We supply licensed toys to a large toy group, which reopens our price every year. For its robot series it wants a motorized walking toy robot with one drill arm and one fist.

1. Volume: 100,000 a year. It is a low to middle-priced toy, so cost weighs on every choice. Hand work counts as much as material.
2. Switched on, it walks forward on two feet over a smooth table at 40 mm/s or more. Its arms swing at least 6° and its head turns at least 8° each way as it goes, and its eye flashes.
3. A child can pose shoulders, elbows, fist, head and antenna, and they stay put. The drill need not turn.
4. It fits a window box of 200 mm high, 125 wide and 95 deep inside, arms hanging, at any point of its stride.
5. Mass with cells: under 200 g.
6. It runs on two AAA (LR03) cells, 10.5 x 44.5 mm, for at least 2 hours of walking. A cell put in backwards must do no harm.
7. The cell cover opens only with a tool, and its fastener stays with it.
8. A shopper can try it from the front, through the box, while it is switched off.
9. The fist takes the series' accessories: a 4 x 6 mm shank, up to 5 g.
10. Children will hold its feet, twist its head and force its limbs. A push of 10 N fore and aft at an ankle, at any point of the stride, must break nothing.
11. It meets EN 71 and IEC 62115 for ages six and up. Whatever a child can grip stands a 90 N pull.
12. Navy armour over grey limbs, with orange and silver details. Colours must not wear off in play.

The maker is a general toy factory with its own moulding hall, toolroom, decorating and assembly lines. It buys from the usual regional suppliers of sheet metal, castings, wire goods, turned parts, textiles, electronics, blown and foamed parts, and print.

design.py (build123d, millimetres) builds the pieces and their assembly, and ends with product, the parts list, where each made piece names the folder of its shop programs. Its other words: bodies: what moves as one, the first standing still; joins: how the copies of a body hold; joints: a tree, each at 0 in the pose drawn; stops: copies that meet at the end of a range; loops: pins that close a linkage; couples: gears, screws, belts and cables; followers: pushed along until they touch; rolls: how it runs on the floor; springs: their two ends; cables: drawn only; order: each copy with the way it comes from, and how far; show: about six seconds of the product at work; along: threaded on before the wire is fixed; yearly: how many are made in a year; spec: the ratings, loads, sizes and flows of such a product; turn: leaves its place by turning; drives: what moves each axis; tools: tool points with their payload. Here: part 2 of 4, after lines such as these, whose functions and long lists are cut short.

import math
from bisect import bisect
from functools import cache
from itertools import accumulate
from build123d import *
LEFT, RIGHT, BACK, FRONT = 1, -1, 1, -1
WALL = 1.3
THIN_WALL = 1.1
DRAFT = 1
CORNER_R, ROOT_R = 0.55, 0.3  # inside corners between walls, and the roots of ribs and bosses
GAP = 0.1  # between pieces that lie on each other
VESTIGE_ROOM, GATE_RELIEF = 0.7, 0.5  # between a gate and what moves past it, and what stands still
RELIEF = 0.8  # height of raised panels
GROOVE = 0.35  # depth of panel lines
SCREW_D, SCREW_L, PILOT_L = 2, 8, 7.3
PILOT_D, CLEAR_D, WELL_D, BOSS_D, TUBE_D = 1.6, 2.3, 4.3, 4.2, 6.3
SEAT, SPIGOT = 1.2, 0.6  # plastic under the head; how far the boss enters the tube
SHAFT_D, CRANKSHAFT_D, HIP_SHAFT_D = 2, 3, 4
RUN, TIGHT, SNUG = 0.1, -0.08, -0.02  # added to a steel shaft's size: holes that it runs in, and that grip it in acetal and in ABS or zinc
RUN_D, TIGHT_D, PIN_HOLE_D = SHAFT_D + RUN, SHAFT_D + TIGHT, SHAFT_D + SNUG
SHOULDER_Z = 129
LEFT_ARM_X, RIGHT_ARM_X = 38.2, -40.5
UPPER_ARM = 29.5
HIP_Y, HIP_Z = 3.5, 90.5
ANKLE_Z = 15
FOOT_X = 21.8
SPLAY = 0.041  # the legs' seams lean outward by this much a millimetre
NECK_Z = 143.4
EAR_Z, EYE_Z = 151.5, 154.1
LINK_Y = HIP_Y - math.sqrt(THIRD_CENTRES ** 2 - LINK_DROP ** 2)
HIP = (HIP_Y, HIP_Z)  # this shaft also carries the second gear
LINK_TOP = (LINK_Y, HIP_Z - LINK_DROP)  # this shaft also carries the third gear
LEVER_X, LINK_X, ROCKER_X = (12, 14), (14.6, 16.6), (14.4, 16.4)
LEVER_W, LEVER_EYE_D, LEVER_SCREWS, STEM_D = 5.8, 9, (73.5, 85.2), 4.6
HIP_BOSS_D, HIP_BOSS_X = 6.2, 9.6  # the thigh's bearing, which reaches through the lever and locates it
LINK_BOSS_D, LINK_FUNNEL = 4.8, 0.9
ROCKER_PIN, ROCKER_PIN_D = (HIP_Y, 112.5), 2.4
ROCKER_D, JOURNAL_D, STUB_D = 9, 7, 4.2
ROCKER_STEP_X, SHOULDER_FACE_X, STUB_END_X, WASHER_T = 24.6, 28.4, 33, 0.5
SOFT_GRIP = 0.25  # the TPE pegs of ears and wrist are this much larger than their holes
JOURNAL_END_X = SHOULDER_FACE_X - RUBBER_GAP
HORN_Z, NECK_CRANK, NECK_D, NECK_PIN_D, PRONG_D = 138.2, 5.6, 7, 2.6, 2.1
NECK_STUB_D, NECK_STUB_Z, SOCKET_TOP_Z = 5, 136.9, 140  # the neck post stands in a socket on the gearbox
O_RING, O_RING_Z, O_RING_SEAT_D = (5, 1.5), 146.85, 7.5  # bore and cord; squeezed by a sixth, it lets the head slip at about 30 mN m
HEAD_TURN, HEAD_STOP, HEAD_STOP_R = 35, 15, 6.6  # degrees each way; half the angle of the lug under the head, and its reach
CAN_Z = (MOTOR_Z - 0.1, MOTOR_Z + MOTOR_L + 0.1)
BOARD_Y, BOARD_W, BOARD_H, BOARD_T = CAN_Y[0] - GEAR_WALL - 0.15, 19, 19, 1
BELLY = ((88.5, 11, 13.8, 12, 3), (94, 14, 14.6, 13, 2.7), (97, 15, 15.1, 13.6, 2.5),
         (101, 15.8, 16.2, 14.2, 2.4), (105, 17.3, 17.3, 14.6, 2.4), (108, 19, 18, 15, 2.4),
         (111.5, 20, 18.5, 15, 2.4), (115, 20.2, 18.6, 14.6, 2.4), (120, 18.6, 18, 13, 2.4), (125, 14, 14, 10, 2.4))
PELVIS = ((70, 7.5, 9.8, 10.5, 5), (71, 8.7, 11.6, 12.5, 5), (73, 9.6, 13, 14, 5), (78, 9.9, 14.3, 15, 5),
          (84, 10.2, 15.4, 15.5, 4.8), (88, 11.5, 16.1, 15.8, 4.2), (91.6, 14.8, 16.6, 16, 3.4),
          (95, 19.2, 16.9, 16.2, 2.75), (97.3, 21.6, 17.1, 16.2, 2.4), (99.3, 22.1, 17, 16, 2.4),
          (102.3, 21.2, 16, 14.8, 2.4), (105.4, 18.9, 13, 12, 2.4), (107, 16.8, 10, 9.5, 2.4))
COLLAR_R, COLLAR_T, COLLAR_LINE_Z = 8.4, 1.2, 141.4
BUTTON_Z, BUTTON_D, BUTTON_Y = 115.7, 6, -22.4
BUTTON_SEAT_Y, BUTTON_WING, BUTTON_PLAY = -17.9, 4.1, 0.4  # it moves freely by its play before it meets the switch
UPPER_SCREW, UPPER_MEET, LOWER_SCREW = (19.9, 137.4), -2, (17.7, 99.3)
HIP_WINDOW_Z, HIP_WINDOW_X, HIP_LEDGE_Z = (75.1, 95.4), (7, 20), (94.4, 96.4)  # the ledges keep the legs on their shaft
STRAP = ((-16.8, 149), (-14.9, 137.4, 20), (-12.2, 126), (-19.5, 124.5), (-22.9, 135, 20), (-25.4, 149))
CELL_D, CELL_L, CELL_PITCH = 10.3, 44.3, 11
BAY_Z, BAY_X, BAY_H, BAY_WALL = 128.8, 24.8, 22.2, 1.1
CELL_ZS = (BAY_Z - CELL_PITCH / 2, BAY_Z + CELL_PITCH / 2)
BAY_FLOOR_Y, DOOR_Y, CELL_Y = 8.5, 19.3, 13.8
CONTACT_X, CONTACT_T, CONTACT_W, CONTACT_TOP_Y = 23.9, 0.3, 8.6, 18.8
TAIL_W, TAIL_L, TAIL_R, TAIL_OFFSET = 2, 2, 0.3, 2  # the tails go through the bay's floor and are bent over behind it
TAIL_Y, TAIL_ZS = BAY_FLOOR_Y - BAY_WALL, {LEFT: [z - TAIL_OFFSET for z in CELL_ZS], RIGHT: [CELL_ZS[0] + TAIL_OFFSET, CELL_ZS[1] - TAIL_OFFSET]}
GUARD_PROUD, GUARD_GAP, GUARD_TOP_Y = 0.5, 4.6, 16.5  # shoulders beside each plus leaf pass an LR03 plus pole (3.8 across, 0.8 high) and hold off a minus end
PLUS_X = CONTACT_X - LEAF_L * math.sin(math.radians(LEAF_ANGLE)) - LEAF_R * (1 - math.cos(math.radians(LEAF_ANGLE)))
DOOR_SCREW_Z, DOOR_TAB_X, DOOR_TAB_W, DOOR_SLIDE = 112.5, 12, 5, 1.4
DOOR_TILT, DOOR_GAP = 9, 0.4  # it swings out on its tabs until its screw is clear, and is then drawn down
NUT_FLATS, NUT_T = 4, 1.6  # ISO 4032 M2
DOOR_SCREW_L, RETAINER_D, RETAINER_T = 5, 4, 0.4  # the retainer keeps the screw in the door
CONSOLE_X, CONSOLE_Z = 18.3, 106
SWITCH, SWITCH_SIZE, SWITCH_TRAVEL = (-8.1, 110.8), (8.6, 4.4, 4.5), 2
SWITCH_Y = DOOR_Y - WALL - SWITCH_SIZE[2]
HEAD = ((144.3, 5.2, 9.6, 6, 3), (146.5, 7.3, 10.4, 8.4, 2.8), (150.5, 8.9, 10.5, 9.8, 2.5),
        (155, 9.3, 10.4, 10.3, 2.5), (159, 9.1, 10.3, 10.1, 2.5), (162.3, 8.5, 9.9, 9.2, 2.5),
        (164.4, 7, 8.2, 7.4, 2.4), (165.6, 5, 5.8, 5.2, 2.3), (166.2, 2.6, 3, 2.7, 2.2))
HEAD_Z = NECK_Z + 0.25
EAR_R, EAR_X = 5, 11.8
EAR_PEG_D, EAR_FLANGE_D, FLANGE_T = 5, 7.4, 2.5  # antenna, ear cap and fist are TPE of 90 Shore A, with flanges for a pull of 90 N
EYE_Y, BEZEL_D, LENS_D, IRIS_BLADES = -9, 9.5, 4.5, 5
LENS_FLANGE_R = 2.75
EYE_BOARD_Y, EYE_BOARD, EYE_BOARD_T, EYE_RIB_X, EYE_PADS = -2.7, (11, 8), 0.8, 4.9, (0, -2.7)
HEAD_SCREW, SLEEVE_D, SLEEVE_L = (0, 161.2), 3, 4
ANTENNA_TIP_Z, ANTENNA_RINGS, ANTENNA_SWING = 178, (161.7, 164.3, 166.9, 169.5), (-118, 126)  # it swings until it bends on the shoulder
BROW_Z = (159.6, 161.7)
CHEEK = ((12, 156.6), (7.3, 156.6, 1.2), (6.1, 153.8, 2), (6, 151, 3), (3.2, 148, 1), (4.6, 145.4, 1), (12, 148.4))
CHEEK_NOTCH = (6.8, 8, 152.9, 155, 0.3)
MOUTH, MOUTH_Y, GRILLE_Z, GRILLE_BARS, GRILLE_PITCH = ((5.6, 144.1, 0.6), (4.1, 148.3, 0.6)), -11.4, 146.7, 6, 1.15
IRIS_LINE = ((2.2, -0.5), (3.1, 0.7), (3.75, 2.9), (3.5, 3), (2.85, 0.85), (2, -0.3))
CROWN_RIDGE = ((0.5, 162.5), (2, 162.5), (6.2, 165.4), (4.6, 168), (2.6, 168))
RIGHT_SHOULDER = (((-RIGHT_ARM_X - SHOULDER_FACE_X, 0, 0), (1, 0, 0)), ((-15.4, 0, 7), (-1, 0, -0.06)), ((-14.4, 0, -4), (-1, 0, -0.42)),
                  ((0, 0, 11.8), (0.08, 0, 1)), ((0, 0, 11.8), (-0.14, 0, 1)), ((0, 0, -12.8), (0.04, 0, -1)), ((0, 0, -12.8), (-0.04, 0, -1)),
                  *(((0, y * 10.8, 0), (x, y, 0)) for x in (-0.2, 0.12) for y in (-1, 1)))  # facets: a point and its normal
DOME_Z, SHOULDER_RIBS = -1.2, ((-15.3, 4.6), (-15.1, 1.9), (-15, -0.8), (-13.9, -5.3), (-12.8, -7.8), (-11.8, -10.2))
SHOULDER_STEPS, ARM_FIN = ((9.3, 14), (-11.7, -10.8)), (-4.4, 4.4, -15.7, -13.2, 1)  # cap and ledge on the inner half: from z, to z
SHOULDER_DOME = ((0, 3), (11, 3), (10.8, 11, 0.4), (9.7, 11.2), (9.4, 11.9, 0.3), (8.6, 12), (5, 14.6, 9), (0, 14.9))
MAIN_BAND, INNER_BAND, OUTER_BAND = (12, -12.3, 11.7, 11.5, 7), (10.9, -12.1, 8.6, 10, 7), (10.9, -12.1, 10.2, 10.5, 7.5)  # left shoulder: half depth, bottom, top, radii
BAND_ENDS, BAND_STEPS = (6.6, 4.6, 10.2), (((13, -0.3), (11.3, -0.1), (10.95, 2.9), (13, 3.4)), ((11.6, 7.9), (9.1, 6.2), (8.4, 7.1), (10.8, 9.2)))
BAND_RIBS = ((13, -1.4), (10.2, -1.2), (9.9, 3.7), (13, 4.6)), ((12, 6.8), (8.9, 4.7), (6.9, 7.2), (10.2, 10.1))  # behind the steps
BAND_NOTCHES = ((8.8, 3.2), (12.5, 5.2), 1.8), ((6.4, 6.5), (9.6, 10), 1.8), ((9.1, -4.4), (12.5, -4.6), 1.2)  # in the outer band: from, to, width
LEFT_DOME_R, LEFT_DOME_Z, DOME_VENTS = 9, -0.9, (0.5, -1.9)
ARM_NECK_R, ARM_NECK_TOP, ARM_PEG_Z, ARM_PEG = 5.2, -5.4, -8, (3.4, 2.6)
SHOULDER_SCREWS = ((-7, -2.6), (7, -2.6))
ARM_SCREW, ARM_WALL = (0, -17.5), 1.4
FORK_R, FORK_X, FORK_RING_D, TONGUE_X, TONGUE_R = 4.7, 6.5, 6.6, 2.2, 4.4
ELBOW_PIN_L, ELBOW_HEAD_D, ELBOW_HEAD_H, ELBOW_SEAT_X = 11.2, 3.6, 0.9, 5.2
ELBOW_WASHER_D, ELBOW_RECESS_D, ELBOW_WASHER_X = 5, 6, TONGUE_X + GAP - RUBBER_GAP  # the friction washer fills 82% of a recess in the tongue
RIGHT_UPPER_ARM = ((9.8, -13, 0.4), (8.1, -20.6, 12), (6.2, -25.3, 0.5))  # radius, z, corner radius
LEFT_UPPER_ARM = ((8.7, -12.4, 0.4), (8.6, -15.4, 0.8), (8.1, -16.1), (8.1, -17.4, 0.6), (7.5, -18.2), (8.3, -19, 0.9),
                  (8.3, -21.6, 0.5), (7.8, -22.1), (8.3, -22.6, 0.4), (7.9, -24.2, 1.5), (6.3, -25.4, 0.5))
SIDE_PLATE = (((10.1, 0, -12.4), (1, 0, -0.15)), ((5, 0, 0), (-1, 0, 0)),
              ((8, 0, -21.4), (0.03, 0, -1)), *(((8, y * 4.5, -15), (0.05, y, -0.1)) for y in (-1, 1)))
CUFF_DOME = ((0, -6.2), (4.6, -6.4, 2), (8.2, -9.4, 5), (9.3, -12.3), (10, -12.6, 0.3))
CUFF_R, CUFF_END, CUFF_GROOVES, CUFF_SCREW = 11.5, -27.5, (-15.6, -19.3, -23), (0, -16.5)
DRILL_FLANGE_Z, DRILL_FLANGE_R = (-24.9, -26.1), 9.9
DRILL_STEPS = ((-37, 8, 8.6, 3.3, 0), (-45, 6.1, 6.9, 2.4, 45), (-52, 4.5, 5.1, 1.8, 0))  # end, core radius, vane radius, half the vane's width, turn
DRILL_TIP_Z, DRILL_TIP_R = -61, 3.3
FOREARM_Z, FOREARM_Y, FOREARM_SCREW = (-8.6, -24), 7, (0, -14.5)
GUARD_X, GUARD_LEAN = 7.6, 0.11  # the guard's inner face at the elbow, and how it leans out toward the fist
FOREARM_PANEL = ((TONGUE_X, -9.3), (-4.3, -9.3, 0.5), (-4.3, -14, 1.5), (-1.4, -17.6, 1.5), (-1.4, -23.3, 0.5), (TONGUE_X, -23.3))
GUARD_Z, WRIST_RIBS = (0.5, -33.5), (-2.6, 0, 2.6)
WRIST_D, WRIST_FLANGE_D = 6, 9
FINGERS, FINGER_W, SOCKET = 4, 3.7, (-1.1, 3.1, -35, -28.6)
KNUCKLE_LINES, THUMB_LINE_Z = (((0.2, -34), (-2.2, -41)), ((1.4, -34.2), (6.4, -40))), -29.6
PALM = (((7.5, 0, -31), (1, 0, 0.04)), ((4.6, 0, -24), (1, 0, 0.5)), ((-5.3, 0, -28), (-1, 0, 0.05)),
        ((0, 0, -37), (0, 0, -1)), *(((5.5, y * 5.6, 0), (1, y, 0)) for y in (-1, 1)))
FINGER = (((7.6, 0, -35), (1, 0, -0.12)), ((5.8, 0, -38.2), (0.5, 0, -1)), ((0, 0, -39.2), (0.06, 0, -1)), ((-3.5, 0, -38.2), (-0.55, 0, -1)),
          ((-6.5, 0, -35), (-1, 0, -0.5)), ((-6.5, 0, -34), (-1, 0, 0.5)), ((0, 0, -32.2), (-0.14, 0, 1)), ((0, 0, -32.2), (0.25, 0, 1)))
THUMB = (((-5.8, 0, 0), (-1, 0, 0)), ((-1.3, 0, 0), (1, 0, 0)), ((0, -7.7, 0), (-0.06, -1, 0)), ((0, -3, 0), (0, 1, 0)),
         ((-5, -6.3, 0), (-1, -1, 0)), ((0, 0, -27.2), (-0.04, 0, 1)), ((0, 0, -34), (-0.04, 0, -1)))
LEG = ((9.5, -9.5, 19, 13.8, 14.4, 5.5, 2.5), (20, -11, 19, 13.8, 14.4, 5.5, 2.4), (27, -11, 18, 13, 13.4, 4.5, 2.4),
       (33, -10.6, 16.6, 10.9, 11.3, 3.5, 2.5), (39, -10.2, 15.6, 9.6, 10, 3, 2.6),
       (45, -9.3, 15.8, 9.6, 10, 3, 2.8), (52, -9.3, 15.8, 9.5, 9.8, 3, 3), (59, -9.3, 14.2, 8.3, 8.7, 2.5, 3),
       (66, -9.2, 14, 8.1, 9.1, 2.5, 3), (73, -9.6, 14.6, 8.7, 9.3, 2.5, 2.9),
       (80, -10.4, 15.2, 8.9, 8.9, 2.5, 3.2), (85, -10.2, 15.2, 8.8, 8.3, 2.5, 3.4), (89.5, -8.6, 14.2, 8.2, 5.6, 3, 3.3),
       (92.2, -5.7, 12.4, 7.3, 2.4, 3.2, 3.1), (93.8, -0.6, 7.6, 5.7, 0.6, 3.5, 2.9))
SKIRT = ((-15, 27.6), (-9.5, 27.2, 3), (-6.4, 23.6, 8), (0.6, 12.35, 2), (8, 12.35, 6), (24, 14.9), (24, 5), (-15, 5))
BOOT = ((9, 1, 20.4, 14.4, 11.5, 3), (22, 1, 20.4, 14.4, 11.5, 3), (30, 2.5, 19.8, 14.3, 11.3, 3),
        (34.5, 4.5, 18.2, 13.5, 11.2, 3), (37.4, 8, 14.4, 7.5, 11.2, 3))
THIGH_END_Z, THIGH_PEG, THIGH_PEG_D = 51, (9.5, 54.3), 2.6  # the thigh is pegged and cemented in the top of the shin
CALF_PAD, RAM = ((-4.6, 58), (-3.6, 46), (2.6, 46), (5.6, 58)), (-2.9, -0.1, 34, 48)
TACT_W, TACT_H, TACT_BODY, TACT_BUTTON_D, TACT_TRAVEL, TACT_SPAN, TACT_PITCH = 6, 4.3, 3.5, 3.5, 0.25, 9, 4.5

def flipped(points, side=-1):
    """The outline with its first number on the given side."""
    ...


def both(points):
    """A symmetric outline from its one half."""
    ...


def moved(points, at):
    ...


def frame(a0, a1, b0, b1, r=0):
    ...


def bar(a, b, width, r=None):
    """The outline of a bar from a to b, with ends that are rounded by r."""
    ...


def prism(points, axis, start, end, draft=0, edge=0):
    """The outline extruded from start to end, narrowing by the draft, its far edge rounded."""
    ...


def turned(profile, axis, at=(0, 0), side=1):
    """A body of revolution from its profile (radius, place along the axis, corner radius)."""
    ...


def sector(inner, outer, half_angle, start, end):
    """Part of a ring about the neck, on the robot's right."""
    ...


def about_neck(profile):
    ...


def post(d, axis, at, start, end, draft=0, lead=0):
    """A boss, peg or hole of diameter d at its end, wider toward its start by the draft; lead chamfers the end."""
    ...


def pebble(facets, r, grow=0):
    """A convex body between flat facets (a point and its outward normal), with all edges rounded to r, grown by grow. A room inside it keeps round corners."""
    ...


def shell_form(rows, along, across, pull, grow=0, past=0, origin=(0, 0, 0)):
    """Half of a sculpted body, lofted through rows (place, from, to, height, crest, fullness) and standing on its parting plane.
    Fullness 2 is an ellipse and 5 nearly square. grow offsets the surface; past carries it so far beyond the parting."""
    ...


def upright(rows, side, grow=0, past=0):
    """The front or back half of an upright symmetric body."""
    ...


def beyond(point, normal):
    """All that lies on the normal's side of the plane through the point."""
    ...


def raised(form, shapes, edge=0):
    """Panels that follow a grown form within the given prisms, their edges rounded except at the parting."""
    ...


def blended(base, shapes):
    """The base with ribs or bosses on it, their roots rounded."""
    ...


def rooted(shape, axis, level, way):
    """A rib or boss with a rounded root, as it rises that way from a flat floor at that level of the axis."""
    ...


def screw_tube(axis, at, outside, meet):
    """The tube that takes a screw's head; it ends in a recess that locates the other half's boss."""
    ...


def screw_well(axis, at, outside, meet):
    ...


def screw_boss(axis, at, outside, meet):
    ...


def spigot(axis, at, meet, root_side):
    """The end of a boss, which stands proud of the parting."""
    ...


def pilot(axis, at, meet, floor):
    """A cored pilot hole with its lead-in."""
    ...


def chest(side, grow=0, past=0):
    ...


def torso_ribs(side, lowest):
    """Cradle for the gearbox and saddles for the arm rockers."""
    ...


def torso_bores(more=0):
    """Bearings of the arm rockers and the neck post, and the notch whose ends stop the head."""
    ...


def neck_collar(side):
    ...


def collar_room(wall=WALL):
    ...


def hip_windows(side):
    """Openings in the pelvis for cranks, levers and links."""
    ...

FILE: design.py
def backpack(grow=0):
    """The battery bay's block and, under it, the console for switch and door screw."""
    x, z = BAY_X + BAY_WALL + grow, BAY_H / 2 + BAY_WALL + grow
    return [prism(frame(-x - 0.4, x + 0.4, BAY_Z - z - 0.4, BAY_Z + z + 0.4, 2.8 + grow), "y", 0, DOOR_Y + grow, DRAFT),
            prism(frame(-CONSOLE_X - grow, CONSOLE_X + grow, CONSOLE_Z - grow, BAY_Z, 3.5 + grow), "y", 2, DOOR_Y + grow, DRAFT, 1.6 + grow)]


def bay(grow=0):
    x, z = BAY_X + grow, BAY_H / 2 + grow
    return prism(frame(-x - 0.1, x + 0.1, BAY_Z - z - 0.1, BAY_Z + z + 0.1, 1 + grow), "y", DOOR_Y + 2, BAY_FLOOR_Y - grow, DRAFT * 0.6, CORNER_R + grow)


def door_slots():
    return [prism(frame(x - DOOR_TAB_W / 2 - 0.2, x + DOOR_TAB_W / 2 + 0.2, DOOR_Y - 1.35, DOOR_Y + 0.05), "z", BAY_Z + BAY_H / 2 - 0.5, BAY_Z + 30)
            for x in (-DOOR_TAB_X, DOOR_TAB_X)]


def make_torso_back():
    top = BAY_Z + BAY_H / 2
    with BuildPart() as back:
        add([chest(BACK), upright(BELLY, BACK), upright(PELVIS, BACK), neck_collar(BACK)])
        add(raised(chest(BACK, 1.5 * RELIEF), [prism(STRAP, "y", -1, 24, DRAFT)], 0.4))
        add(backpack())
        add(prism(frame(-BAY_X + 1.5, BAY_X - 1.5, top + 0.1, top + BAY_WALL - 0.05), "y", DOOR_Y - 0.5, DOOR_Y + WALL))  # the ledge that the door's tabs go under
        room = chest(BACK, -THIN_WALL, 1) + [upright(BELLY, BACK, -THIN_WALL, 1), upright(PELVIS, BACK, -THIN_WALL, 1), backpack(-WALL)[1], collar_room()]
        x, z = BAY_X + BAY_WALL - 0.1, BAY_H / 2 + BAY_WALL - 0.1
        tub = prism(frame(-x, x, BAY_Z - z, BAY_Z + z, 2), "y", DOOR_Y + 2, BAY_FLOOR_Y - BAY_WALL, DRAFT * 0.6)
        tubes = [screw_tube("y", at, BAY_FLOOR_Y, UPPER_MEET) for at in both([UPPER_SCREW])] + [screw_tube("y", at, 20, SPIGOT) for at in both([LOWER_SCREW])]
        thrust = [prism(frame(s * (ROCKER_STEP_X + GAP), s * 27, SHOULDER_Z - 5.5, SHOULDER_Z + 4.6), "y", BAY_FLOOR_Y + 1.5, -1, DRAFT * 0.6)
                  for s in (LEFT, RIGHT)]
        thrust += [prism(frame(s * (LEVER_X[1] - 0.1), s * 19, HIP_Z - 2, HIP_LEDGE_Z[1] + 0.2), "y", 18, -1, DRAFT * 0.6) for s in (LEFT, RIGHT)]
        nut_boss = post(6.8, "y", (0, DOOR_SCREW_Z), DOOR_Y, DOOR_Y - WALL - NUT_T)
        pocket = prism(moved(frame(-5.4, 5.4, -3.3, 3.3, 0.5), SWITCH), "y", DOOR_Y, SWITCH_Y + 1.6)
        floors = blended(beyond((0, DOOR_Y - WALL, 0), (0, 1, 0)), [tub, nut_boss])  # of the console and the bay
        add(room - blended(floors, torso_ribs(BACK, CAN_Z[0] - 3.4)) - blended(tub, tubes[:2]) - [pocket, *tubes[2:]] - thrust, mode=Mode.SUBTRACT)
        add([tube & beyond((0, 0.5, 0), (0, -1, 0)) for tube in tubes[:2]])
        holders = [prism(frame(s * (CONTACT_X + CONTACT_T), s * (BAY_X + 0.7), z - 0.75, z + 0.75), "y", BAY_FLOOR_Y - 0.5, CONTACT_TOP_Y, DRAFT * 0.6)
                   for s in (LEFT, RIGHT) for z in CELL_ZS]
        holders += [prism(frame(s * (CONTACT_X - 1.2), s * (CONTACT_X - 0.15), z + way * 3.3, z + way * 4.6), "y", BAY_FLOOR_Y - 0.5, BAY_FLOOR_Y + 1.4)
                    for s, z in zip((RIGHT, LEFT), CELL_ZS) for way in (-1, 1)]
        holders += [prism(frame(s * (PLUS_X - GUARD_PROUD - GAP), s * (CONTACT_X - 0.13), z + way * GUARD_GAP / 2, z + way * 4.7),
                          "y", BAY_FLOOR_Y - 0.5, GUARD_TOP_Y, DRAFT * 0.6) for s, z in zip((LEFT, RIGHT), CELL_ZS) for way in (-1, 1)]
        ends = (CELL_PITCH + CONTACT_W) / 2 + 0.15
        # the bridge stands between these
        holders += [prism(frame(1.2 - CONTACT_X, -BAY_X - 0.7, BAY_Z + way * ends, BAY_Z + way * (BAY_H / 2 + 0.7)), "y", BAY_FLOOR_Y - 0.5, BAY_FLOOR_Y + 1.3)
                    for way in (-1, 1)]
        divider = rooted(prism(frame(-16, 16, BAY_Z - 0.55, BAY_Z + 0.55), "y", BAY_FLOOR_Y - 0.5, BAY_FLOOR_Y + 2.6), "y", BAY_FLOOR_Y, BACK)
        add(bay() - holders - divider, mode=Mode.SUBTRACT)
        add([*torso_bores(), *hip_windows(BACK), *door_slots()], mode=Mode.SUBTRACT)
        add([screw_well("y", at, BAY_FLOOR_Y + CORNER_R, UPPER_MEET) for at in both([UPPER_SCREW])] + [screw_well("y", at, 20, SPIGOT)
                for at in both([LOWER_SCREW])], mode=Mode.SUBTRACT)
        with BuildSketch(Plane.XZ.offset(WALL - DOOR_Y)), Locations((0, DOOR_SCREW_Z)):
            RegularPolygon((NUT_FLATS + 2 * SNUG) / 2, 6, major_radius=False)
        extrude(amount=4, mode=Mode.SUBTRACT)
        x, z = ((size + SNUG) / 2 for size in SWITCH_SIZE[:2])
        add([prism(moved(frame(-x, x, -z, z), SWITCH), "y", SWITCH_Y, DOOR_Y - WALL),
             prism(moved(frame(-x - 0.3, x + 0.3, -z - 0.3, z + 0.3), SWITCH), "y", 2, SWITCH_Y + 1.6, DRAFT * 0.7)], mode=Mode.SUBTRACT)
        with BuildSketch(Plane.XZ.offset(-DOOR_Y)):
            with Locations((0, DOOR_SCREW_Z)):
                Circle(CLEAR_D / 2 + 0.15)
            with Locations(SWITCH):
                Rectangle(3 + SWITCH_TRAVEL, 2.5)
        extrude(amount=WALL, mode=Mode.SUBTRACT)
        add(post(RETAINER_D + 0.5, "y", (0, DOOR_SCREW_Z), DOOR_Y + 1, DOOR_Y - RETAINER_T - 0.05), mode=Mode.SUBTRACT)
        add([prism(frame(s * (CONTACT_X - 0.7), s * (CONTACT_X + CONTACT_T), z - TAIL_W / 2 - 0.2, z + TAIL_W / 2 + 0.2), "y", BAY_FLOOR_Y + 0.1, TAIL_Y - 0.2)
             for s, zs in TAIL_ZS.items() for z in zs], mode=Mode.SUBTRACT)
    return back.part


def make_battery_door():
    x, low, top = BAY_X + BAY_WALL, BAY_Z - BAY_H / 2 - BAY_WALL, BAY_Z + BAY_H / 2
    with BuildPart() as door:
        add(prism(both(((3.6, DOOR_SCREW_Z - 3.6, 3.4), (3.6, DOOR_SCREW_Z + 1, 1), (10, low, 3), (x, low, 2.2), (x, top + GAP - DOOR_GAP, 1))),
                  "y", DOOR_Y, DOOR_Y + WALL, DRAFT, 0.5))
        add(post(6, "y", (0, DOOR_SCREW_Z), DOOR_Y + 1, DOOR_Y + WALL + 1.4, 5))
        add([prism(frame(s * DOOR_TAB_X - DOOR_TAB_W / 2, s * DOOR_TAB_X + DOOR_TAB_W / 2, top - 1.7, top + BAY_WALL), "y", DOOR_Y, DOOR_Y - 1.05)
             for s in (LEFT, RIGHT)])
        add([prism(frame(-7, 7, z - 0.5, z + 0.5, 0.4), "y", DOOR_Y + 1, DOOR_Y + WALL + 0.4, 10) for z in (BAY_Z - 2.5, BAY_Z, BAY_Z + 2.5)])  # thumb grip
        add([post(WELL_D, "y", (0, DOOR_SCREW_Z), DOOR_Y + 4, DOOR_Y + WALL), post(CLEAR_D, "y", (0, DOOR_SCREW_Z), DOOR_Y + 2, DOOR_Y - 1)],
            mode=Mode.SUBTRACT)
    return door.part


def make_demo_button():
    """Its tip lies on z = 0, and it is pressed toward -z."""
    flange, switch = BUTTON_Y - BUTTON_SEAT_Y, BUTTON_Y - (BOARD_Y - BOARD_T - TACT_H - BUTTON_PLAY)
    with BuildPart() as button:
        add(turned([(0, 0), (1.6, -0.1, 4), (BUTTON_D / 2 - 0.05, -0.8, 0.8), (BUTTON_D / 2, flange - 0.9),
                    (BUTTON_D / 2 - 1, flange - 0.9), (BUTTON_D / 2 - 1.05, -1.6), (0.8, -1.6), (0.72, switch), (0, switch)], "z"))
        add([prism(frame(s * (BUTTON_D / 2 - 0.7), s * BUTTON_WING, -1.25, 1.25), "z", flange, flange - 0.9) for s in (LEFT, RIGHT)])
    return button.part


# ---------------------------------------------------------------- head

def head_skin(side):
    """Skull, brow, ear drums and neck, on one side of the parting."""
    ears = [turned([(0, 6), (EAR_R + 0.2, 6), (EAR_R, EAR_X, 0.6), (0, EAR_X + 0.1)], "x", (0, EAR_Z), s) for s in (LEFT, RIGHT)]
    neck = about_neck([(0, HEAD_Z - 0.1), (COLLAR_R - 0.1, HEAD_Z + 0.05, 0.2), (7.2, HEAD_Z + 4), (0, HEAD_Z + 4)])
    brow = raised(upright(HEAD, side, 0.55), [prism(frame(-12, 12, BROW_Z[0] - 0.1, BROW_Z[1] + 0.1), "y", -side, side * 13, DRAFT * 0.6)], 0.35)
    ridges = raised(upright(HEAD, side, 0.3), [prism(flipped(CROWN_RIDGE, s), "y", -side, side * 13, DRAFT * 0.6) for s in (LEFT, RIGHT)])
    return [upright(HEAD, side), *(shape & beyond((0, 0, 0), (0, side, 0)) for shape in (*ears, neck)), *brow, *ridges]


def head_room(side, wall=THIN_WALL):
    ears = [turned([(0, 3.5), (EAR_R - wall + 0.15, 3.5), (EAR_R - wall, EAR_X - wall, CORNER_R - GAP), (0, EAR_X - wall + 0.1)], "x", (0, EAR_Z), s)
            for s in (LEFT, RIGHT)]
    neck = about_neck([(0, HEAD_Z + wall - 0.1), (COLLAR_R - 0.5 - wall, HEAD_Z + wall + 0.05, CORNER_R), (6.9 - wall, HEAD_Z + 4.6), (0, HEAD_Z + 4.7)])
    return upright(HEAD, side, -wall, 1) + [*ears, neck]


def head_holes(more=0):
    return [*(post(EAR_PEG_D - SOFT_GRIP + more, "x", (0, EAR_Z), s * 9, s * 13) for s in (LEFT, RIGHT)),
            post(NECK_D + 0.15 + more, "z", (0, 0), HEAD_Z - 2, HEAD_Z + 2)]


def head_stop(side):
    """Half of the lug that turns in the collar's notch."""
    return sector(NECK_D / 2 + 0.2, HEAD_STOP_R, HEAD_STOP, NECK_Z - 1, HEAD_Z + 0.5) & beyond((0, 0, 0), (0, side, 0))


def o_ring_shelf(side):
    """Closes on the neck's O-ring; behind the mouth it reaches down to the chin."""
    top = O_RING_Z + 0.7
    shelf = prism(frame(-5.2, 5.2, O_RING_Z - 0.7, top), "y", side * 11, -side * 1.2, DRAFT * 0.6)
    if side == FRONT:
        shelf += prism(frame(-5.1, 5.1, HEAD_Z, top - 0.2), "y", -11, -6.2, DRAFT * 0.6)
    return shelf - post(O_RING_SEAT_D, "z", (0, 0), O_RING_Z - 1, O_RING_Z + 1)


def eye_ribs(root, edge, half):
    return [prism(frame(s * EYE_RIB_X - 0.75, s * EYE_RIB_X + 0.75, EYE_Z - half, EYE_Z + half), "y", root, edge, DRAFT * 0.6) for s in (LEFT, RIGHT)]


def make_head_front():
    with BuildPart() as face:
        add([*head_skin(FRONT), head_stop(FRONT)])
        add(raised(upright(HEAD, FRONT, 0.9), [prism(flipped(CHEEK, s), "y", 1, -13, DRAFT) for s in (LEFT, RIGHT)], 0.6))
        add([prism(flipped(frame(*CHEEK_NOTCH), s), "y", -11, -4, DRAFT) - upright(HEAD, FRONT, 0.25, 1) for s in (LEFT, RIGHT)], mode=Mode.SUBTRACT)
        add(turned([(0, -6), (BEZEL_D / 2 + 1, -6), (BEZEL_D / 2 + 0.9, -9.9, 0.6), (0, -9.9)], "y", (0, EYE_Z)))  # eye socket
        add(prism(both(MOUTH), "y", -5, MOUTH_Y, 2, 0.45))
        with Locations(Plane.XZ.offset(-MOUTH_Y - 0.2)), Locations((0, GRILLE_Z)), GridLocations(GRILLE_PITCH, 0, GRILLE_BARS, 1):
            add(prism(frame(-0.47, 0.47, -1.35, 1.35, 0.35), "z", 0, 0.55, 15))  # grille
        board = prism(frame(-8, 8, EYE_Z - EYE_BOARD[1] / 2 - 0.05, EYE_Z + EYE_BOARD[1] / 2 + 0.05), "y", 0, EYE_BOARD_Y - EYE_BOARD_T)
        inside = [screw_boss("y", HEAD_SCREW, -12, SPIGOT), post(BEZEL_D + 2, "y", (0, EYE_Z), -12, EYE_Y + THIN_WALL), o_ring_shelf(FRONT),
                  *(rib - board for rib in eye_ribs(-12, EYE_BOARD_Y + 0.3, 5.3))]
        add(head_room(FRONT) - inside, mode=Mode.SUBTRACT)
        add(spigot("y", HEAD_SCREW, SPIGOT, FRONT))
        add([*head_holes(), pilot("y", HEAD_SCREW, SPIGOT, -7.5), post(BEZEL_D + 0.06, "y", (0, EYE_Z), -13, EYE_Y), post(3.2, "y", (0, EYE_Z), -13, -6)],
            mode=Mode.SUBTRACT)
    return face.part


def make_head_back():
    with BuildPart() as back:
        add([*head_skin(BACK), head_stop(BACK)])
        ribs = eye_ribs(12, EYE_BOARD_Y, 3.2)
        add(head_room(BACK) - [screw_tube("y", HEAD_SCREW, 12, SPIGOT), o_ring_shelf(BACK), *ribs], mode=Mode.SUBTRACT)
        add([rib & beyond((0, 0.5, 0), (0, -1, 0)) for rib in ribs])
        add([*head_holes(), screw_well("y", HEAD_SCREW, 12, SPIGOT)], mode=Mode.SUBTRACT)
    return back.part


def make_iris_bezel():
    recess = LENS_FLANGE_R + GATE_RELIEF
    with BuildPart() as bezel:
        add(turned([(recess, 0), (BEZEL_D / 2, 0), (BEZEL_D / 2 - 0.05, 1.7, 0.9), (LENS_D / 2 + 0.1, 2.4, 0.25), (LENS_D / 2 + 0.05, 1.05), (recess - 0.05, 1.05)], "z"))
        with PolarLocations(0, IRIS_BLADES, 20):
            add(prism(IRIS_LINE, "z", 3, 1.65), mode=Mode.SUBTRACT)
    return bezel.part


def make_lens():
    with BuildPart() as lens:
        add(turned([(1.2, 0), (LENS_FLANGE_R, 0), (LENS_FLANGE_R - 0.02, 1), (LENS_D / 2, 1), (LENS_D / 2 - 0.02, 1.7, 0.5), (1.1, 2.45, 2), (0, 2.5),
                    (0, 0.9), (1.15, 0.7)], "z"))
    return lens.part

def ear_plug():
    """The peg and flange that the head shells close on; the ear's face lies on x = 0."""
    inside = -THIN_WALL - 0.2
    return turned([(0, 0.5), (EAR_PEG_D / 2, 0.5), (EAR_PEG_D / 2, inside), (EAR_FLANGE_D / 2, inside - 0.05),
                   (EAR_FLANGE_D / 2, inside - FLANGE_T, 0.3), (0, inside - FLANGE_T - 0.1)], "x")


def make_ear_cap():
    with BuildPart() as cap:
        add(turned([(0, 0), (3.5, 0.1), (3.3, 1.6, 0.7), (0, 1.8)], "x"))
        add(ear_plug())
    return cap.part


def make_antenna():
    length, lean = ANTENNA_TIP_Z - EAR_Z, -2
    with BuildPart() as antenna:
        add(turned([(0, 0), (4.7, 0.1, 0.4), (4.5, 3.3, 1.6), (2, 4.3, 4), (0, 4.35)], "x"))
        add(ear_plug())
        add(pebble([((0.25, 0, 0), (-1, y * 0.04, 0)) for y in (-1, 1)] + [((3.75, 0, 2), (1, y * 0.04, 0.02)) for y in (-1, 1)]
                   + [((0, y * 4, 1), (0, y, 0.27)) for y in (-1, 1)] + [((0, 0, 9.6), (0, 0, 1)), ((0, 0, 0), (0, 0, -1))], 1.3))
        with Locations(Location((2.1, 0, 0), (0, lean, 0))):
            add(turned([(0, 5), (1.62, 5), (1.2, length, 1.15), (0, length)], "z"))
            for k, z in enumerate(ANTENNA_RINGS):
                with Locations((0, 0, z - EAR_Z)):
                    Torus(1.05 - 0.04 * k, 0.75)
    return antenna.part


def wire_channel():
    """The eye's wires are laid into the neck post from the front, in a soft sleeve that its walls squeeze."""
    r = SLEEVE_D / 2 - 0.16
    return prism(both(((r + 0.12, -6), (r - 0.02, r + 0.2, r - 0.1))), "z", NECK_STUB_Z - 1, O_RING_Z + 3)


def make_neck_post():
    """The left rocker turns it, and it carries the head by the friction of an O-ring."""
    foot, top, groove, stub = NECK_Z - COLLAR_T - 0.1, HEAD_Z + THIN_WALL + 0.1, O_RING[0] / 2 + 0.02, NECK_STUB_D / 2
    with BuildPart() as neck:
        add(about_neck([(0, NECK_STUB_Z), (stub - 0.3, NECK_STUB_Z + 0.03), (stub, NECK_STUB_Z + 0.4), (stub, foot - 1.05), (5, foot - 0.95), (5, foot - 0.1),
                        (NECK_D / 2, foot - 0.05), (NECK_D / 2, top), (4.6, top + 0.05), (4.6, top + 0.95), (groove, top + 1), (groove, O_RING_Z + 0.95),
                        (groove + 0.6, O_RING_Z + 1, 0.2), (groove + 0.3, O_RING_Z + 1.9), (0, O_RING_Z + 1.95)]))
        add(prism(((1.7, -2.8), (NECK_CRANK + 1.4, -1.5, 1.2), (NECK_CRANK + 1.4, 1.5, 1.2), (1.7, 2.8)), "z", SOCKET_TOP_Z + GAP, foot - 0.1))
        add(post(NECK_PIN_D, "z", (NECK_CRANK, 0), foot - 0.5, HORN_Z - 1, 0, 0.4))
        add(wire_channel(), mode=Mode.SUBTRACT)
    return neck.part


# ---------------------------------------------------------------- arms
# Shoulders and upper arms are built about the shoulder axis, forearms about the elbow. half is +1 for the half toward +x.

def half_of(shapes, half, seam=0):
    return [part for shape in shapes if (part := shape & beyond((seam, 0, 0), (half, 0, 0)))]


def shoulder_face(side):
    """Where the shoulder's inner face lies, from the arm's seam."""
    return side * SHOULDER_FACE_X - (LEFT_ARM_X if side == LEFT else RIGHT_ARM_X)


def right_shoulder_form(grow=0):
    hollow = [(0, 3), (10.9 + grow, 3), (10.7 + grow, 11 + grow), (9.2 + grow, 11.2 + grow), (8.6 + grow, 12 + grow), (4.6, 14.6 + grow, 7), (0, 14.9 + grow)]
    return pebble(RIGHT_SHOULDER, 3.2, grow) + [turned(hollow if grow else SHOULDER_DOME, "y", (0, DOME_Z), s) for s in (FRONT, BACK)]


def left_shoulder_form(half, grow=0):
    def band(y, low, high, top_r, low_r, end, edge):
        sides = ((y + grow, low - grow, low_r + grow), (y + grow, high + grow, top_r + grow))
        return prism(both(sides), "x", half * -1, half * (end + grow), DRAFT * 1.5, max(edge + grow, 0))

    if half == RIGHT:
        return band(*MAIN_BAND, BAND_ENDS[0], 2.2) + band(*INNER_BAND, -shoulder_face(LEFT), 1.5)
    return band(*MAIN_BAND, BAND_ENDS[1], 2.2) + band(*OUTER_BAND, BAND_ENDS[2], 3.6) + left_shoulder_dome(grow)


def left_shoulder_dome(grow):
    r = LEFT_DOME_R + grow
    return turned([(0, 3), (r + 0.1, 3), (r, 5.6 + r, r - 2.2), (0, 5.8 + r)], "x", (0, LEFT_DOME_Z))


def left_shoulder_room(half, wall=WALL):
    ribs = [prism(flipped(rib, s), "x", half * 12, -half * 2, DRAFT * 0.6) for s in (FRONT, BACK) for rib in BAND_RIBS]
    return left_shoulder_form(half, -wall) - ribs


def arm_peg(more):
    y, z = (size / 2 + more for size in ARM_PEG)
    return frame(-y, y, ARM_PEG_Z - z, ARM_PEG_Z + z, z - 0.1)


def shoulder_inside(side, half):
    """Screw bosses, the peg that fixes the upper arm, and in the inner half the friction boss."""
    far = half * 20
    peg = prism(arm_peg(0.15), "x", far, half * 2, DRAFT * 0.6, 0.3) + prism(frame(-4, 4, ARM_PEG_Z - 0.7, ARM_PEG_Z + 0.7),
            "x", far, half * (ARM_NECK_R + 0.3), DRAFT * 0.6)
    webs = [prism(frame(1.2 * y, 1.9 * y, z - 2.2, z + 2.2), "x", far, half * 0.7, DRAFT * 0.6) for y, z in SHOULDER_SCREWS if side == LEFT]
    if half == side:
        return [peg, *(screw_boss("x", at, far, -half * SPIGOT) for at in SHOULDER_SCREWS)]
    return [peg, *webs, *(screw_tube("x", at, far, half * SPIGOT) for at in SHOULDER_SCREWS),
            post(7.4, "x", (0, 0), far, shoulder_face(side) + side * (STUB_END_X - SHOULDER_FACE_X), DRAFT * 0.6)]


def shoulder_holes(side, half):
    neck = post(2 * ARM_NECK_R + 0.1, "z", (0, 0), -15, -10)
    if half == side:
        return [neck, *(pilot("x", at, -half * SPIGOT, half * (PILOT_L - SPIGOT)) for at in SHOULDER_SCREWS)]
    return [neck, *(screw_well("x", at, half * 14, half * SPIGOT) for at in SHOULDER_SCREWS), post(STUB_D + 0.2, "x", (0, 0), half * 14, half * 2)]


def right_shoulder_half(half):
    with BuildPart() as shell:
        add(half_of([right_shoulder_form()], half))
        if half == RIGHT:
            add([prism(frame(-4.8, 4.8, z - 1.05, z + 1.05, 1), "x", x + 1, x - 0.85, 3, 0.7) for x, z in SHOULDER_RIBS])
        else:
            add([pebble(RIGHT_SHOULDER, 3.2, 0.4) & prism(frame(-12, 12, *step), "x", 0, 10.4, DRAFT * 0.6) for step in SHOULDER_STEPS])
        add(right_shoulder_form(-THIN_WALL) - shoulder_inside(RIGHT, half), mode=Mode.SUBTRACT)
        if half == RIGHT:
            add([spigot("x", at, -half * SPIGOT, half) for at in SHOULDER_SCREWS])
        add(shoulder_holes(RIGHT, half), mode=Mode.SUBTRACT)
    return shell.part


def make_right_shoulder_outer():
    return right_shoulder_half(RIGHT)


def make_right_shoulder_inner():
    return right_shoulder_half(LEFT)


def left_shoulder_half(half):
    with BuildPart() as shell:
        add(half_of([left_shoulder_form(half)], half))
        for s in (FRONT, BACK):  # steps across the main band
            add(prism(flipped(BAND_STEPS[0], s), "x", half * 6.6, -half, DRAFT), mode=Mode.SUBTRACT)
            add(prism(flipped(BAND_STEPS[1], s), "x", half * 5.6 - 0.9, -half, DRAFT), mode=Mode.SUBTRACT)
        if half == LEFT:
            add(left_shoulder_dome(0.8) & prism(frame(-10.3, 10.3, -3.5, 2.1), "x", 7, 17, DRAFT))  # strap over the dome
            add([prism(frame(s * 2.6, s * 5.6, z - 0.5, z + 0.5), "x", 17, 12) - left_shoulder_dome(0.2) for s in (FRONT, BACK) for z in DOME_VENTS],
                mode=Mode.SUBTRACT)
            add([prism(flipped(bar(*notch, 0.3), s), "x", 12, 6.2, DRAFT) - left_shoulder_form(half, -0.4) for s in (FRONT, BACK) for notch in BAND_NOTCHES],
                mode=Mode.SUBTRACT)
        add(left_shoulder_room(half) - shoulder_inside(LEFT, half), mode=Mode.SUBTRACT)
        if half == LEFT:
            add([spigot("x", at, -half * SPIGOT, half) for at in SHOULDER_SCREWS])
        add(shoulder_holes(LEFT, half), mode=Mode.SUBTRACT)
    return shell.part


def make_left_shoulder_outer():
    return left_shoulder_half(LEFT)


def make_left_shoulder_inner():
    return left_shoulder_half(RIGHT)


def upper_arm_room(side, wall=ARM_WALL):
    """It is open at the top, inside the shoulder."""
    sleeve = RIGHT_UPPER_ARM if side == RIGHT else LEFT_UPPER_ARM
    top, floor = sleeve[0][1] - wall, TONGUE_R - UPPER_ARM + wall
    sides = [(9.5 - wall, top), (8.2 - wall, -20.6), (6.8 - wall, floor + 0.1)] if side == RIGHT else [(8.6 - wall, top),
            (7.6 - wall, -18), (7.9 - wall, -22), (7.1 - wall, floor + 0.1)]
    return turned([(0, ARM_NECK_TOP + 1), (ARM_NECK_R - wall + 0.2, ARM_NECK_TOP + 1), (ARM_NECK_R - wall + 0.2, top + 0.15), *sides, (0, floor)], "z")


def upper_arm_half(side, half):
    sleeve, elbow = RIGHT_UPPER_ARM if side == RIGHT else LEFT_UPPER_ARM, (0, -UPPER_ARM)
    top, bottom = sleeve[0][1], sleeve[-1][1]
    with BuildPart() as arm:
        add(half_of([turned([(0, ARM_NECK_TOP + 0.1), (ARM_NECK_R, ARM_NECK_TOP), (ARM_NECK_R, top + 0.08), *sleeve, (0, bottom - 0.2)], "z")], half))
        # cheek of the fork
        add(prism(both(((FORK_R, -UPPER_ARM - FORK_R, FORK_R - 0.05), (FORK_R, bottom + 1.2))), "x", half * (TONGUE_X - GAP), half * FORK_X, DRAFT, 0.5))
        if half == side:
            add(pebble([*SIDE_PLATE, ((0, 0, top), (0.03, 0, 1))], 0.6) if side == LEFT else prism(frame(*ARM_FIN), "x", -7, -10.8, 3, 0.7))
        add(post(FORK_RING_D, "x", elbow, half * (FORK_X + 0.1), half * (FORK_X - 0.25), 20), mode=Mode.SUBTRACT)
        add(prism(frame(-8, 8, -UPPER_ARM - 6, TONGUE_R + 0.04 - UPPER_ARM), "x", -half, half * (TONGUE_X if half == side else TONGUE_X + GAP)),
            mode=Mode.SUBTRACT)
        add(upper_arm_room(side) - (screw_boss("x", ARM_SCREW, half * 12,
                -half * SPIGOT) if half == side else screw_tube("x", ARM_SCREW, half * 12, half * SPIGOT)), mode=Mode.SUBTRACT)
        add(prism(arm_peg(GAP), "x", half * 7, half), mode=Mode.SUBTRACT)
        if half == side:
            add(spigot("x", ARM_SCREW, -half * SPIGOT, half))
            add([pilot("x", ARM_SCREW, -half * SPIGOT, half * (PILOT_L - SPIGOT)), post(PIN_HOLE_D, "x", elbow, half, half * 8)], mode=Mode.SUBTRACT)
        else:
            add([screw_well("x", ARM_SCREW, half * 12, half * SPIGOT), post(RUN_D, "x", elbow, half, half * 8),
                 post(ELBOW_HEAD_D + 1.4, "x", elbow, half * 8, half * ELBOW_SEAT_X)], mode=Mode.SUBTRACT)
    return arm.part


def make_right_upper_arm_outer():
    return upper_arm_half(RIGHT, RIGHT)


def make_right_upper_arm_inner():
    return upper_arm_half(RIGHT, LEFT)


def make_left_upper_arm_outer():
    return upper_arm_half(LEFT, LEFT)


def make_left_upper_arm_inner():
    return upper_arm_half(LEFT, RIGHT)


def tongue(start, end, root):
    """Its heel meets the fork's roof when the arm is straight, and its front edge at 90 degrees."""
    return prism(((-TONGUE_R, root), (TONGUE_R, root), (TONGUE_R, TONGUE_R, 1.5), (-TONGUE_R, TONGUE_R, TONGUE_R - 0.1)), "x", start, end, DRAFT * 0.6)


def tongue_eye(inner):
    return [post(RUN_D, "x", (0, 0), -3, 3), post(ELBOW_RECESS_D, "x", (0, 0), inner * 3, inner * ELBOW_WASHER_X)]


def cuff_room(wall=WALL):
    r, (back, face) = DRILL_FLANGE_R + GAP, DRILL_FLANGE_Z
    grown = WALL - wall
    groove = DRILL_FLANGE_R + GATE_RELIEF
    seat = [(r, back + 1.3), (r - 1.1, back + 1.25), (r - 1.1, back + GAP), (groove, back + 0.05), (groove, face - 0.05), (r - 0.6, face - GAP), (r - 0.6, CUFF_END - 1)]
    return turned([(0, -6.3 - wall), (3.8, -6.4 - wall), (7.6 + grown, -11.4 - wall), (r + grown - 0.2, -14.4 - wall), *seat, (0, CUFF_END - 1)], "z")


def cuff_half(half):
    rings = [p for z in CUFF_GROOVES[1:] for p in ((CUFF_R, z + 0.45, 0.3), (CUFF_R - GROOVE - 0.1, z), (CUFF_R, z - 0.45, 0.3))]
    with BuildPart() as cuff:
        add(half_of([turned([*CUFF_DOME, (11.2, CUFF_GROOVES[0] + 0.7, 0.3), (CUFF_R - GROOVE - 0.1, CUFF_GROOVES[0]),
                             (CUFF_R, CUFF_GROOVES[0] - 0.45, 0.3), *rings, (CUFF_R, CUFF_END + 0.1, 0.8), (0, CUFF_END - 0.25)], "z")], half))
        add(tongue(0, half * TONGUE_X, -7.5))
        # stops the drill turning
        key = prism(frame(-0.9, 0.9, DRILL_FLANGE_Z[1] - 0.2, DRILL_FLANGE_Z[0] + 0.2), "x", half * 11, half * (DRILL_FLANGE_R - 0.55))
        add(cuff_room(THIN_WALL) - [key, screw_boss("x", CUFF_SCREW, half * 13,
                SPIGOT) if half == RIGHT else screw_tube("x", CUFF_SCREW, half * 13, half * SPIGOT)], mode=Mode.SUBTRACT)
        if half == RIGHT:
            add(spigot("x", CUFF_SCREW, SPIGOT, half))
        add([*tongue_eye(LEFT), pilot("x", CUFF_SCREW, SPIGOT, half * 8) if half == RIGHT else screw_well("x", CUFF_SCREW, half * 13, half * SPIGOT)],
            mode=Mode.SUBTRACT)
    return cuff.part


def make_cuff_outer():
    return cuff_half(RIGHT)


def make_cuff_inner():
    return cuff_half(LEFT)


def drill_room(grow=0):
    wall = THIN_WALL - grow
    starts = (DRILL_FLANGE_Z[0] + 2.7, *(step[0] for step in DRILL_STEPS))
    sides = [p for start, (end, core, *_) in zip(starts, DRILL_STEPS) for p in ((core - wall, start + wall), (core - wall - 0.3, end + wall))]
    tip = DRILL_TIP_R - wall
    return turned([(0, sides[0][1]), *sides, (tip, starts[-1] + wall), (tip - 0.2, DRILL_TIP_Z + wall, 1.2), (0, DRILL_TIP_Z + wall)], "z")


def make_drill():
    with BuildPart() as drill:
        add(post(2 * DRILL_FLANGE_R, "z", (0, 0), *DRILL_FLANGE_Z))
        start = DRILL_FLANGE_Z[1]
        for end, core, vane, w, turn in DRILL_STEPS:  # four vanes a step, each with a bead
            add(turned([(0, start), (core + 0.1, start), (core - 0.1, end, 0.3), (0, end)], "z"))
            with PolarLocations(0, 4, turn):
                add(prism(((0.62 * core, -w - 0.6), (vane, -w + 0.3, 0.6), (vane, w - 0.3, 0.6), (0.62 * core, w + 0.6)), "z", start, end + 0.15, DRAFT, 0.3))
                add(prism(frame(vane - 1, vane + 0.65, -0.33 * w, 0.33 * w, 0.28 * w), "z", start, end + 0.5, DRAFT * 0.6))
            start = end
        add(turned([(0, start), (DRILL_TIP_R + 0.1, start), (DRILL_TIP_R - 0.15, DRILL_TIP_Z, 2.3), (0, DRILL_TIP_Z)], "z"))
        add([drill_room(), *(prism(frame(s * (DRILL_FLANGE_R - 0.6), s * 11, -1, 1), "z", DRILL_FLANGE_Z[0] + 1, DRILL_FLANGE_Z[1]) for s in (LEFT, RIGHT))],
            mode=Mode.SUBTRACT)
    return drill.part


def guard_plane(offset):
    """A point on, and the normal of, a plane that lies so far outside the guard's inner face."""
    return (GUARD_X + offset, 0, 0), (1, 0, GUARD_LEAN)


def forearm_form(half, grow=0, top=None):
    """The left forearm parts at the tongue's outer face. The outer half flares toward its guard."""
    high, low = FOREARM_Z
    lean = -0.025 if half == RIGHT or not grow else 0.025
    sides = [((TONGUE_X, y * FOREARM_Y, 0), (lean, y, 0)) for y in (-1, 1)] + [((TONGUE_X, 0, high), (lean, 0, 1)), ((TONGUE_X, 0, low), (lean, 0, -1))]
    if half == RIGHT:
        return pebble([*sides, ((6, 0, 0), (1, 0, 0)), ((-6, 0, 0), (-1, 0, 0)), ((-6, 0, -16), (-1, 0, -0.3)),
                       *(((-6, y * 4.8, -12), (-1, y, -0.1)) for y in (-1, 1))], 0.8, grow)
    return pebble([*sides, ((-2, 0, 0), (-1, 0, 0)), guard_plane(1.6)], 0.8, grow)


def wrist_hole():
    return post(WRIST_D - SOFT_GRIP, "z", (TONGUE_X, 0), FOREARM_Z[1] - 1, FOREARM_Z[1] + 2)


def make_forearm_inner():
    with BuildPart() as arm:
        add(half_of([forearm_form(RIGHT)], RIGHT, TONGUE_X))
        add(forearm_form(RIGHT, 0.35) & prism(FOREARM_PANEL, "y", -9, 9))
        add(tongue(TONGUE_X, -TONGUE_X, FOREARM_Z[0] - 0.5))
        for y in WRIST_RIBS:
            add(prism(frame(y - 0.8, y + 0.8, -23, -18.4, 0.7), "x", -3.2, -5.4, 3, 0.5))
        add(forearm_form(RIGHT, -WALL) - screw_tube("x", FOREARM_SCREW, -9, TONGUE_X - SPIGOT), mode=Mode.SUBTRACT)
        add([wrist_hole(), *tongue_eye(RIGHT), screw_well("x", FOREARM_SCREW, -9, TONGUE_X - SPIGOT)], mode=Mode.SUBTRACT)
    return arm.part


def make_forearm_outer():
    (top, end), (point, normal) = GUARD_Z, guard_plane(0)
    edges = [facet for y in (-1, 1) for facet in (((0, y * (FOREARM_Y + 0.5), 0), (0, y, 0)),
            ((0, y * 1.5, top), (0, y, 0.75)), ((0, y * 3.5, end), (0, y, -0.7)))]
    spine = [*(((11, y * 3.6, 0), (0.3, y, 0)) for y in (-1, 1)), ((11, 0, -6), (0.8, 0, 1)), ((13, 0, -29), (0.8, 0, -1))]
    flap = moved(((-0.5, -14), (0.1, -14.2), (0.45, -20), (-0.5, -20.3)), (FOREARM_Y, 0))
    with BuildPart() as arm:
        add(half_of([forearm_form(LEFT)], LEFT, TONGUE_X))
        add(pebble([*edges, (point, -Vector(normal)), guard_plane(2), ((0, 0, top), (0, 0, 1)), ((0, 0, end), (0, 0, -1))], 0.7))  # guard
        add(pebble([*spine, guard_plane(3), (guard_plane(-1)[0], -Vector(normal))], 0.4) & beyond(*guard_plane(1)))
        add([prism(flipped(flap, s), "x", 10, TONGUE_X + 0.6, DRAFT * 0.6) for s in (FRONT, BACK)])
        add(forearm_form(LEFT, -WALL) - screw_boss("x", FOREARM_SCREW, 12, TONGUE_X - SPIGOT), mode=Mode.SUBTRACT)
        add(spigot("x", FOREARM_SCREW, TONGUE_X - SPIGOT, LEFT))
        add([wrist_hole(), pilot("x", FOREARM_SCREW, TONGUE_X - SPIGOT, 9.5)], mode=Mode.SUBTRACT)
    return arm.part


def fist_socket(start, end):
    return prism(frame(*SOCKET, 0.4), "y", start, end, DRAFT * 0.6)


def make_fist():
    """Built about the wrist's axis."""
    wrist, half = FOREARM_Z[1], FINGERS * FINGER_W / 2
    flange = wrist + WALL
    flanks = lambda y, width, lean: [((0, y + way * width, 0), (x * lean, way, 0)) for way in (-1, 1) for x in (-1, 1)]
    with BuildPart() as fist:
        add(turned([(0, wrist - 1), (WRIST_D / 2, wrist - 1), (WRIST_D / 2, flange + 0.05), (WRIST_FLANGE_D / 2, flange + 0.1),
                    (WRIST_FLANGE_D / 2, flange + FLANGE_T, 0.3), (0, flange + FLANGE_T + 0.1)], "z"))
        add(pebble([*PALM, *(((0, 0, wrist - GAP), (x * 0.03, 0, 1)) for x in (-1, 1)), *flanks(0, half - 0.2, 0.03)], 2.9))
        creases = [prism(bar(*line, 0.5, 0), "y", -10, 10) for line in KNUCKLE_LINES]
        for k in range(FINGERS):
            finger = [*FINGER, *flanks((k + 0.5) * FINGER_W - half, FINGER_W / 2 + 0.25, 0.02)]
            add([*(pebble(finger, 1.6) - creases).solids(), pebble(finger, 1.6, -0.25)])
        add([*(pebble(THUMB, 1.2) - prism(frame(-9, 0, THUMB_LINE_Z - 0.25, THUMB_LINE_Z + 0.25), "y", -10, 0)).solids(), pebble(THUMB, 1.2, -0.25)])
        add(fist_socket(-10, 10), mode=Mode.SUBTRACT)
    return fist.part


def rocker(side):
    """Swings an arm from the top of the leg lever; the left one also turns the head. Built about the shoulder axis, its arm toward +x."""
    (x0, x1), pin = ROCKER_X, (side * ROCKER_PIN[0], ROCKER_PIN[1] - SHOULDER_Z)
    with BuildPart() as part:
        add(turned([(0, x0), (ROCKER_D / 2 + 0.1, x0), (ROCKER_D / 2, ROCKER_STEP_X), (JOURNAL_D / 2, ROCKER_STEP_X), (JOURNAL_D / 2 - 0.04, JOURNAL_END_X),
                    (STUB_D / 2, JOURNAL_END_X), (STUB_D / 2, STUB_END_X - 0.3), (STUB_D / 2 - 0.3, STUB_END_X), (0, STUB_END_X)], "x"))
        add(prism(bar((0, 0), Vector(pin) + Vector(pin).normalized() * 1.9, 3.8), "x", x0, x1))
        add(post(ROCKER_PIN_D, "x", pin, x0, LEVER_X[0] + 0.1, 0, 0.3))
        if side == LEFT:
            horn, span = HORN_Z - SHOULDER_Z, (NECK_PIN_D + PRONG_D) / 2 + GAP
            add(prism(both(((2.4, 2), (span + 1.5, horn + 1.3, 1))), "x", x0 - 1, x1))
            add([post(PRONG_D, "x", (y, horn), x0, NECK_CRANK - 1.6, DRAFT * 0.6, 0.2) for y in (-span, span)])  # fork for the neck's crank pin
            add(prism(frame(-span, span, horn - 0.7, horn + 0.7), "x", x0, NECK_CRANK + NECK_PIN_D / 2 + 0.4, DRAFT * 0.6))
        add(turned([(0, x0 - 2), (3.2, x0 - 2), (3, ROCKER_STEP_X - WALL), (2.1, ROCKER_STEP_X - WALL),
                    (2.05, SHOULDER_FACE_X - 2.6), (0, SHOULDER_FACE_X - 2.6)], "x"), mode=Mode.SUBTRACT)
        add(pilot("x", (0, 0), STUB_END_X, SHOULDER_FACE_X - 3), mode=Mode.SUBTRACT)
    return part.part


def make_left_rocker():
    return rocker(LEFT)


def make_right_rocker():
    return rocker(RIGHT)


def make_elbow_pin():
    with BuildPart() as pin:
        add(turned([(0, ELBOW_HEAD_H), (ELBOW_HEAD_D / 2, ELBOW_HEAD_H, 0.4), (ELBOW_HEAD_D / 2, 0), (SHAFT_D / 2, 0),
                    (SHAFT_D / 2, 0.3 - ELBOW_PIN_L), (SHAFT_D / 2 - 0.2, -ELBOW_PIN_L), (0, -ELBOW_PIN_L)], "z"))
    return pin.part


# ---------------------------------------------------------------- legs and feet
# The left leg is built where it stands; the right one is built in the same place and mirrored.

OUTER, INNER = 1, -1


def seam(z):
    return FOOT_X - SPLAY * (z - ANKLE_Z)


def seam_plane(half):
    return (seam(0), 0, 0), (half, 0, half * SPLAY)


def across(points, half):
    """An outline that is measured from the leg's seam."""
    return [(seam(p[1]) + half * p[0], *p[1:]) for p in points]


def leg_form(half, grow=0, past=0):
    rows = tuple((z, front, back, outer if half == OUTER else inner, crest, n) for z, front, back, outer, inner, crest, n in LEG)
    return shell_form(rows, (-SPLAY, 0, 1), (0, 1, 0), (half, 0, 0), grow, past, (seam(0), 0, 0))


def on_leg(points, half, height, edge, start=3, draft=2):
    """A pad on the leg's side, so high above the seam."""
    middle = seam(sum(p[1] for p in points) / len(points))
    return prism(points, "x", middle + half * start, middle + half * height, draft, edge)


def boot(half, grow=0, past=0):
    return shell_form(BOOT, (-SPLAY, 0, 1), (0, 1, 0), (half, 0, 0), grow, past, (seam(0), 0, 0))


def calf_pad(half, grow=0):
    corners = [(y + a * grow, z + b * grow, 2.6 + grow) for (y, z), a, b in zip(CALF_PAD, (-1, -1, 1, 1), (1, -1, -1, 1))]
    return on_leg(corners, half, 12.1 + grow, 2 + grow)


def leg_window():
    """In the inner half of the thigh, where crank, lever and link pass."""
    eye, link = LEVER_EYE_D / 2 + 0.4, LINK_Y - LINK_BOSS_D / 2 - 0.9
    return prism(((link, 81, 2), (HIP_Y - eye, 76.5, 2), (HIP_Y - 2.4, 71.2, 1.5), (HIP_Y + 2.4, 71.2, 1.5), (HIP_Y + eye, 76.5, 2),
                  (HIP_Y + eye, 97), (HIP_Y - eye, 97), (HIP_Y - eye, 89.2), (link, 87.6, 2)), "x", 9, 21, DRAFT * 0.6)


def lever_stems():
    """In the outer half: ribbed bosses for the lever's screws, the bearing on the hip shaft, and the stop behind the link."""
    root, face = 32, LEVER_X[1]
    gusset = prism(((face + 0.4, HIP_Y - 1.5), (LINK_X[1] + 0.4, HIP_Y - 1.5), (LINK_X[1] + 0.4, LINK_Y),
                    (root, LINK_Y), (root, HIP_Y + 10), (face + 0.4, HIP_Y + 1.5)), "z", 60, HIP_Z)
    ribs = [prism(frame(LINK_Y - 1, HIP_Y + 11, z - 0.75, z + 0.75), "x", root, face, DRAFT * 0.6) & gusset for z in LEVER_SCREWS]
    bearing = [post(HIP_BOSS_D, "x", HIP, root, HIP_BOSS_X, DRAFT * 0.6, 0.2),
               prism(frame(HIP_Y - 2, HIP_Y + 2, LEVER_SCREWS[1] + 1, HIP_Z - 1), "x", root, face + 0.2, DRAFT * 0.6)]
    return [*(post(STEM_D, "x", (HIP_Y, z), root, face, DRAFT * 0.6) for z in LEVER_SCREWS),
            post(3, "x", LINK_TOP, root, LINK_X[1] + 0.2, DRAFT * 0.6), *ribs, *bearing]


def skirt(half):
    """The cut that lets the foot rock inside the shin."""
    return prism(SKIRT, "x", FOOT_X + half * 17, FOOT_X - half * 2, DRAFT * 0.7)


def thigh_end(half):
    """All that lies above the ledge in the shin on which the thigh stands."""
    return beyond((seam(THIGH_END_Z), 0, THIGH_END_Z), (-half * math.tan(math.radians(DRAFT)), 0, 1))


def thigh_peg(half, more=0):
    return post(THIGH_PEG_D + more, "x", THIGH_PEG, seam(THIGH_PEG[1]) + half * 9.6, seam(THIGH_PEG[1]) + half * 6.6)


def leg_screw_post(half, at):
    return (screw_boss if half == OUTER else screw_tube)("x", at, FOOT_X + half * 20, seam(at[1]) - SPIGOT)
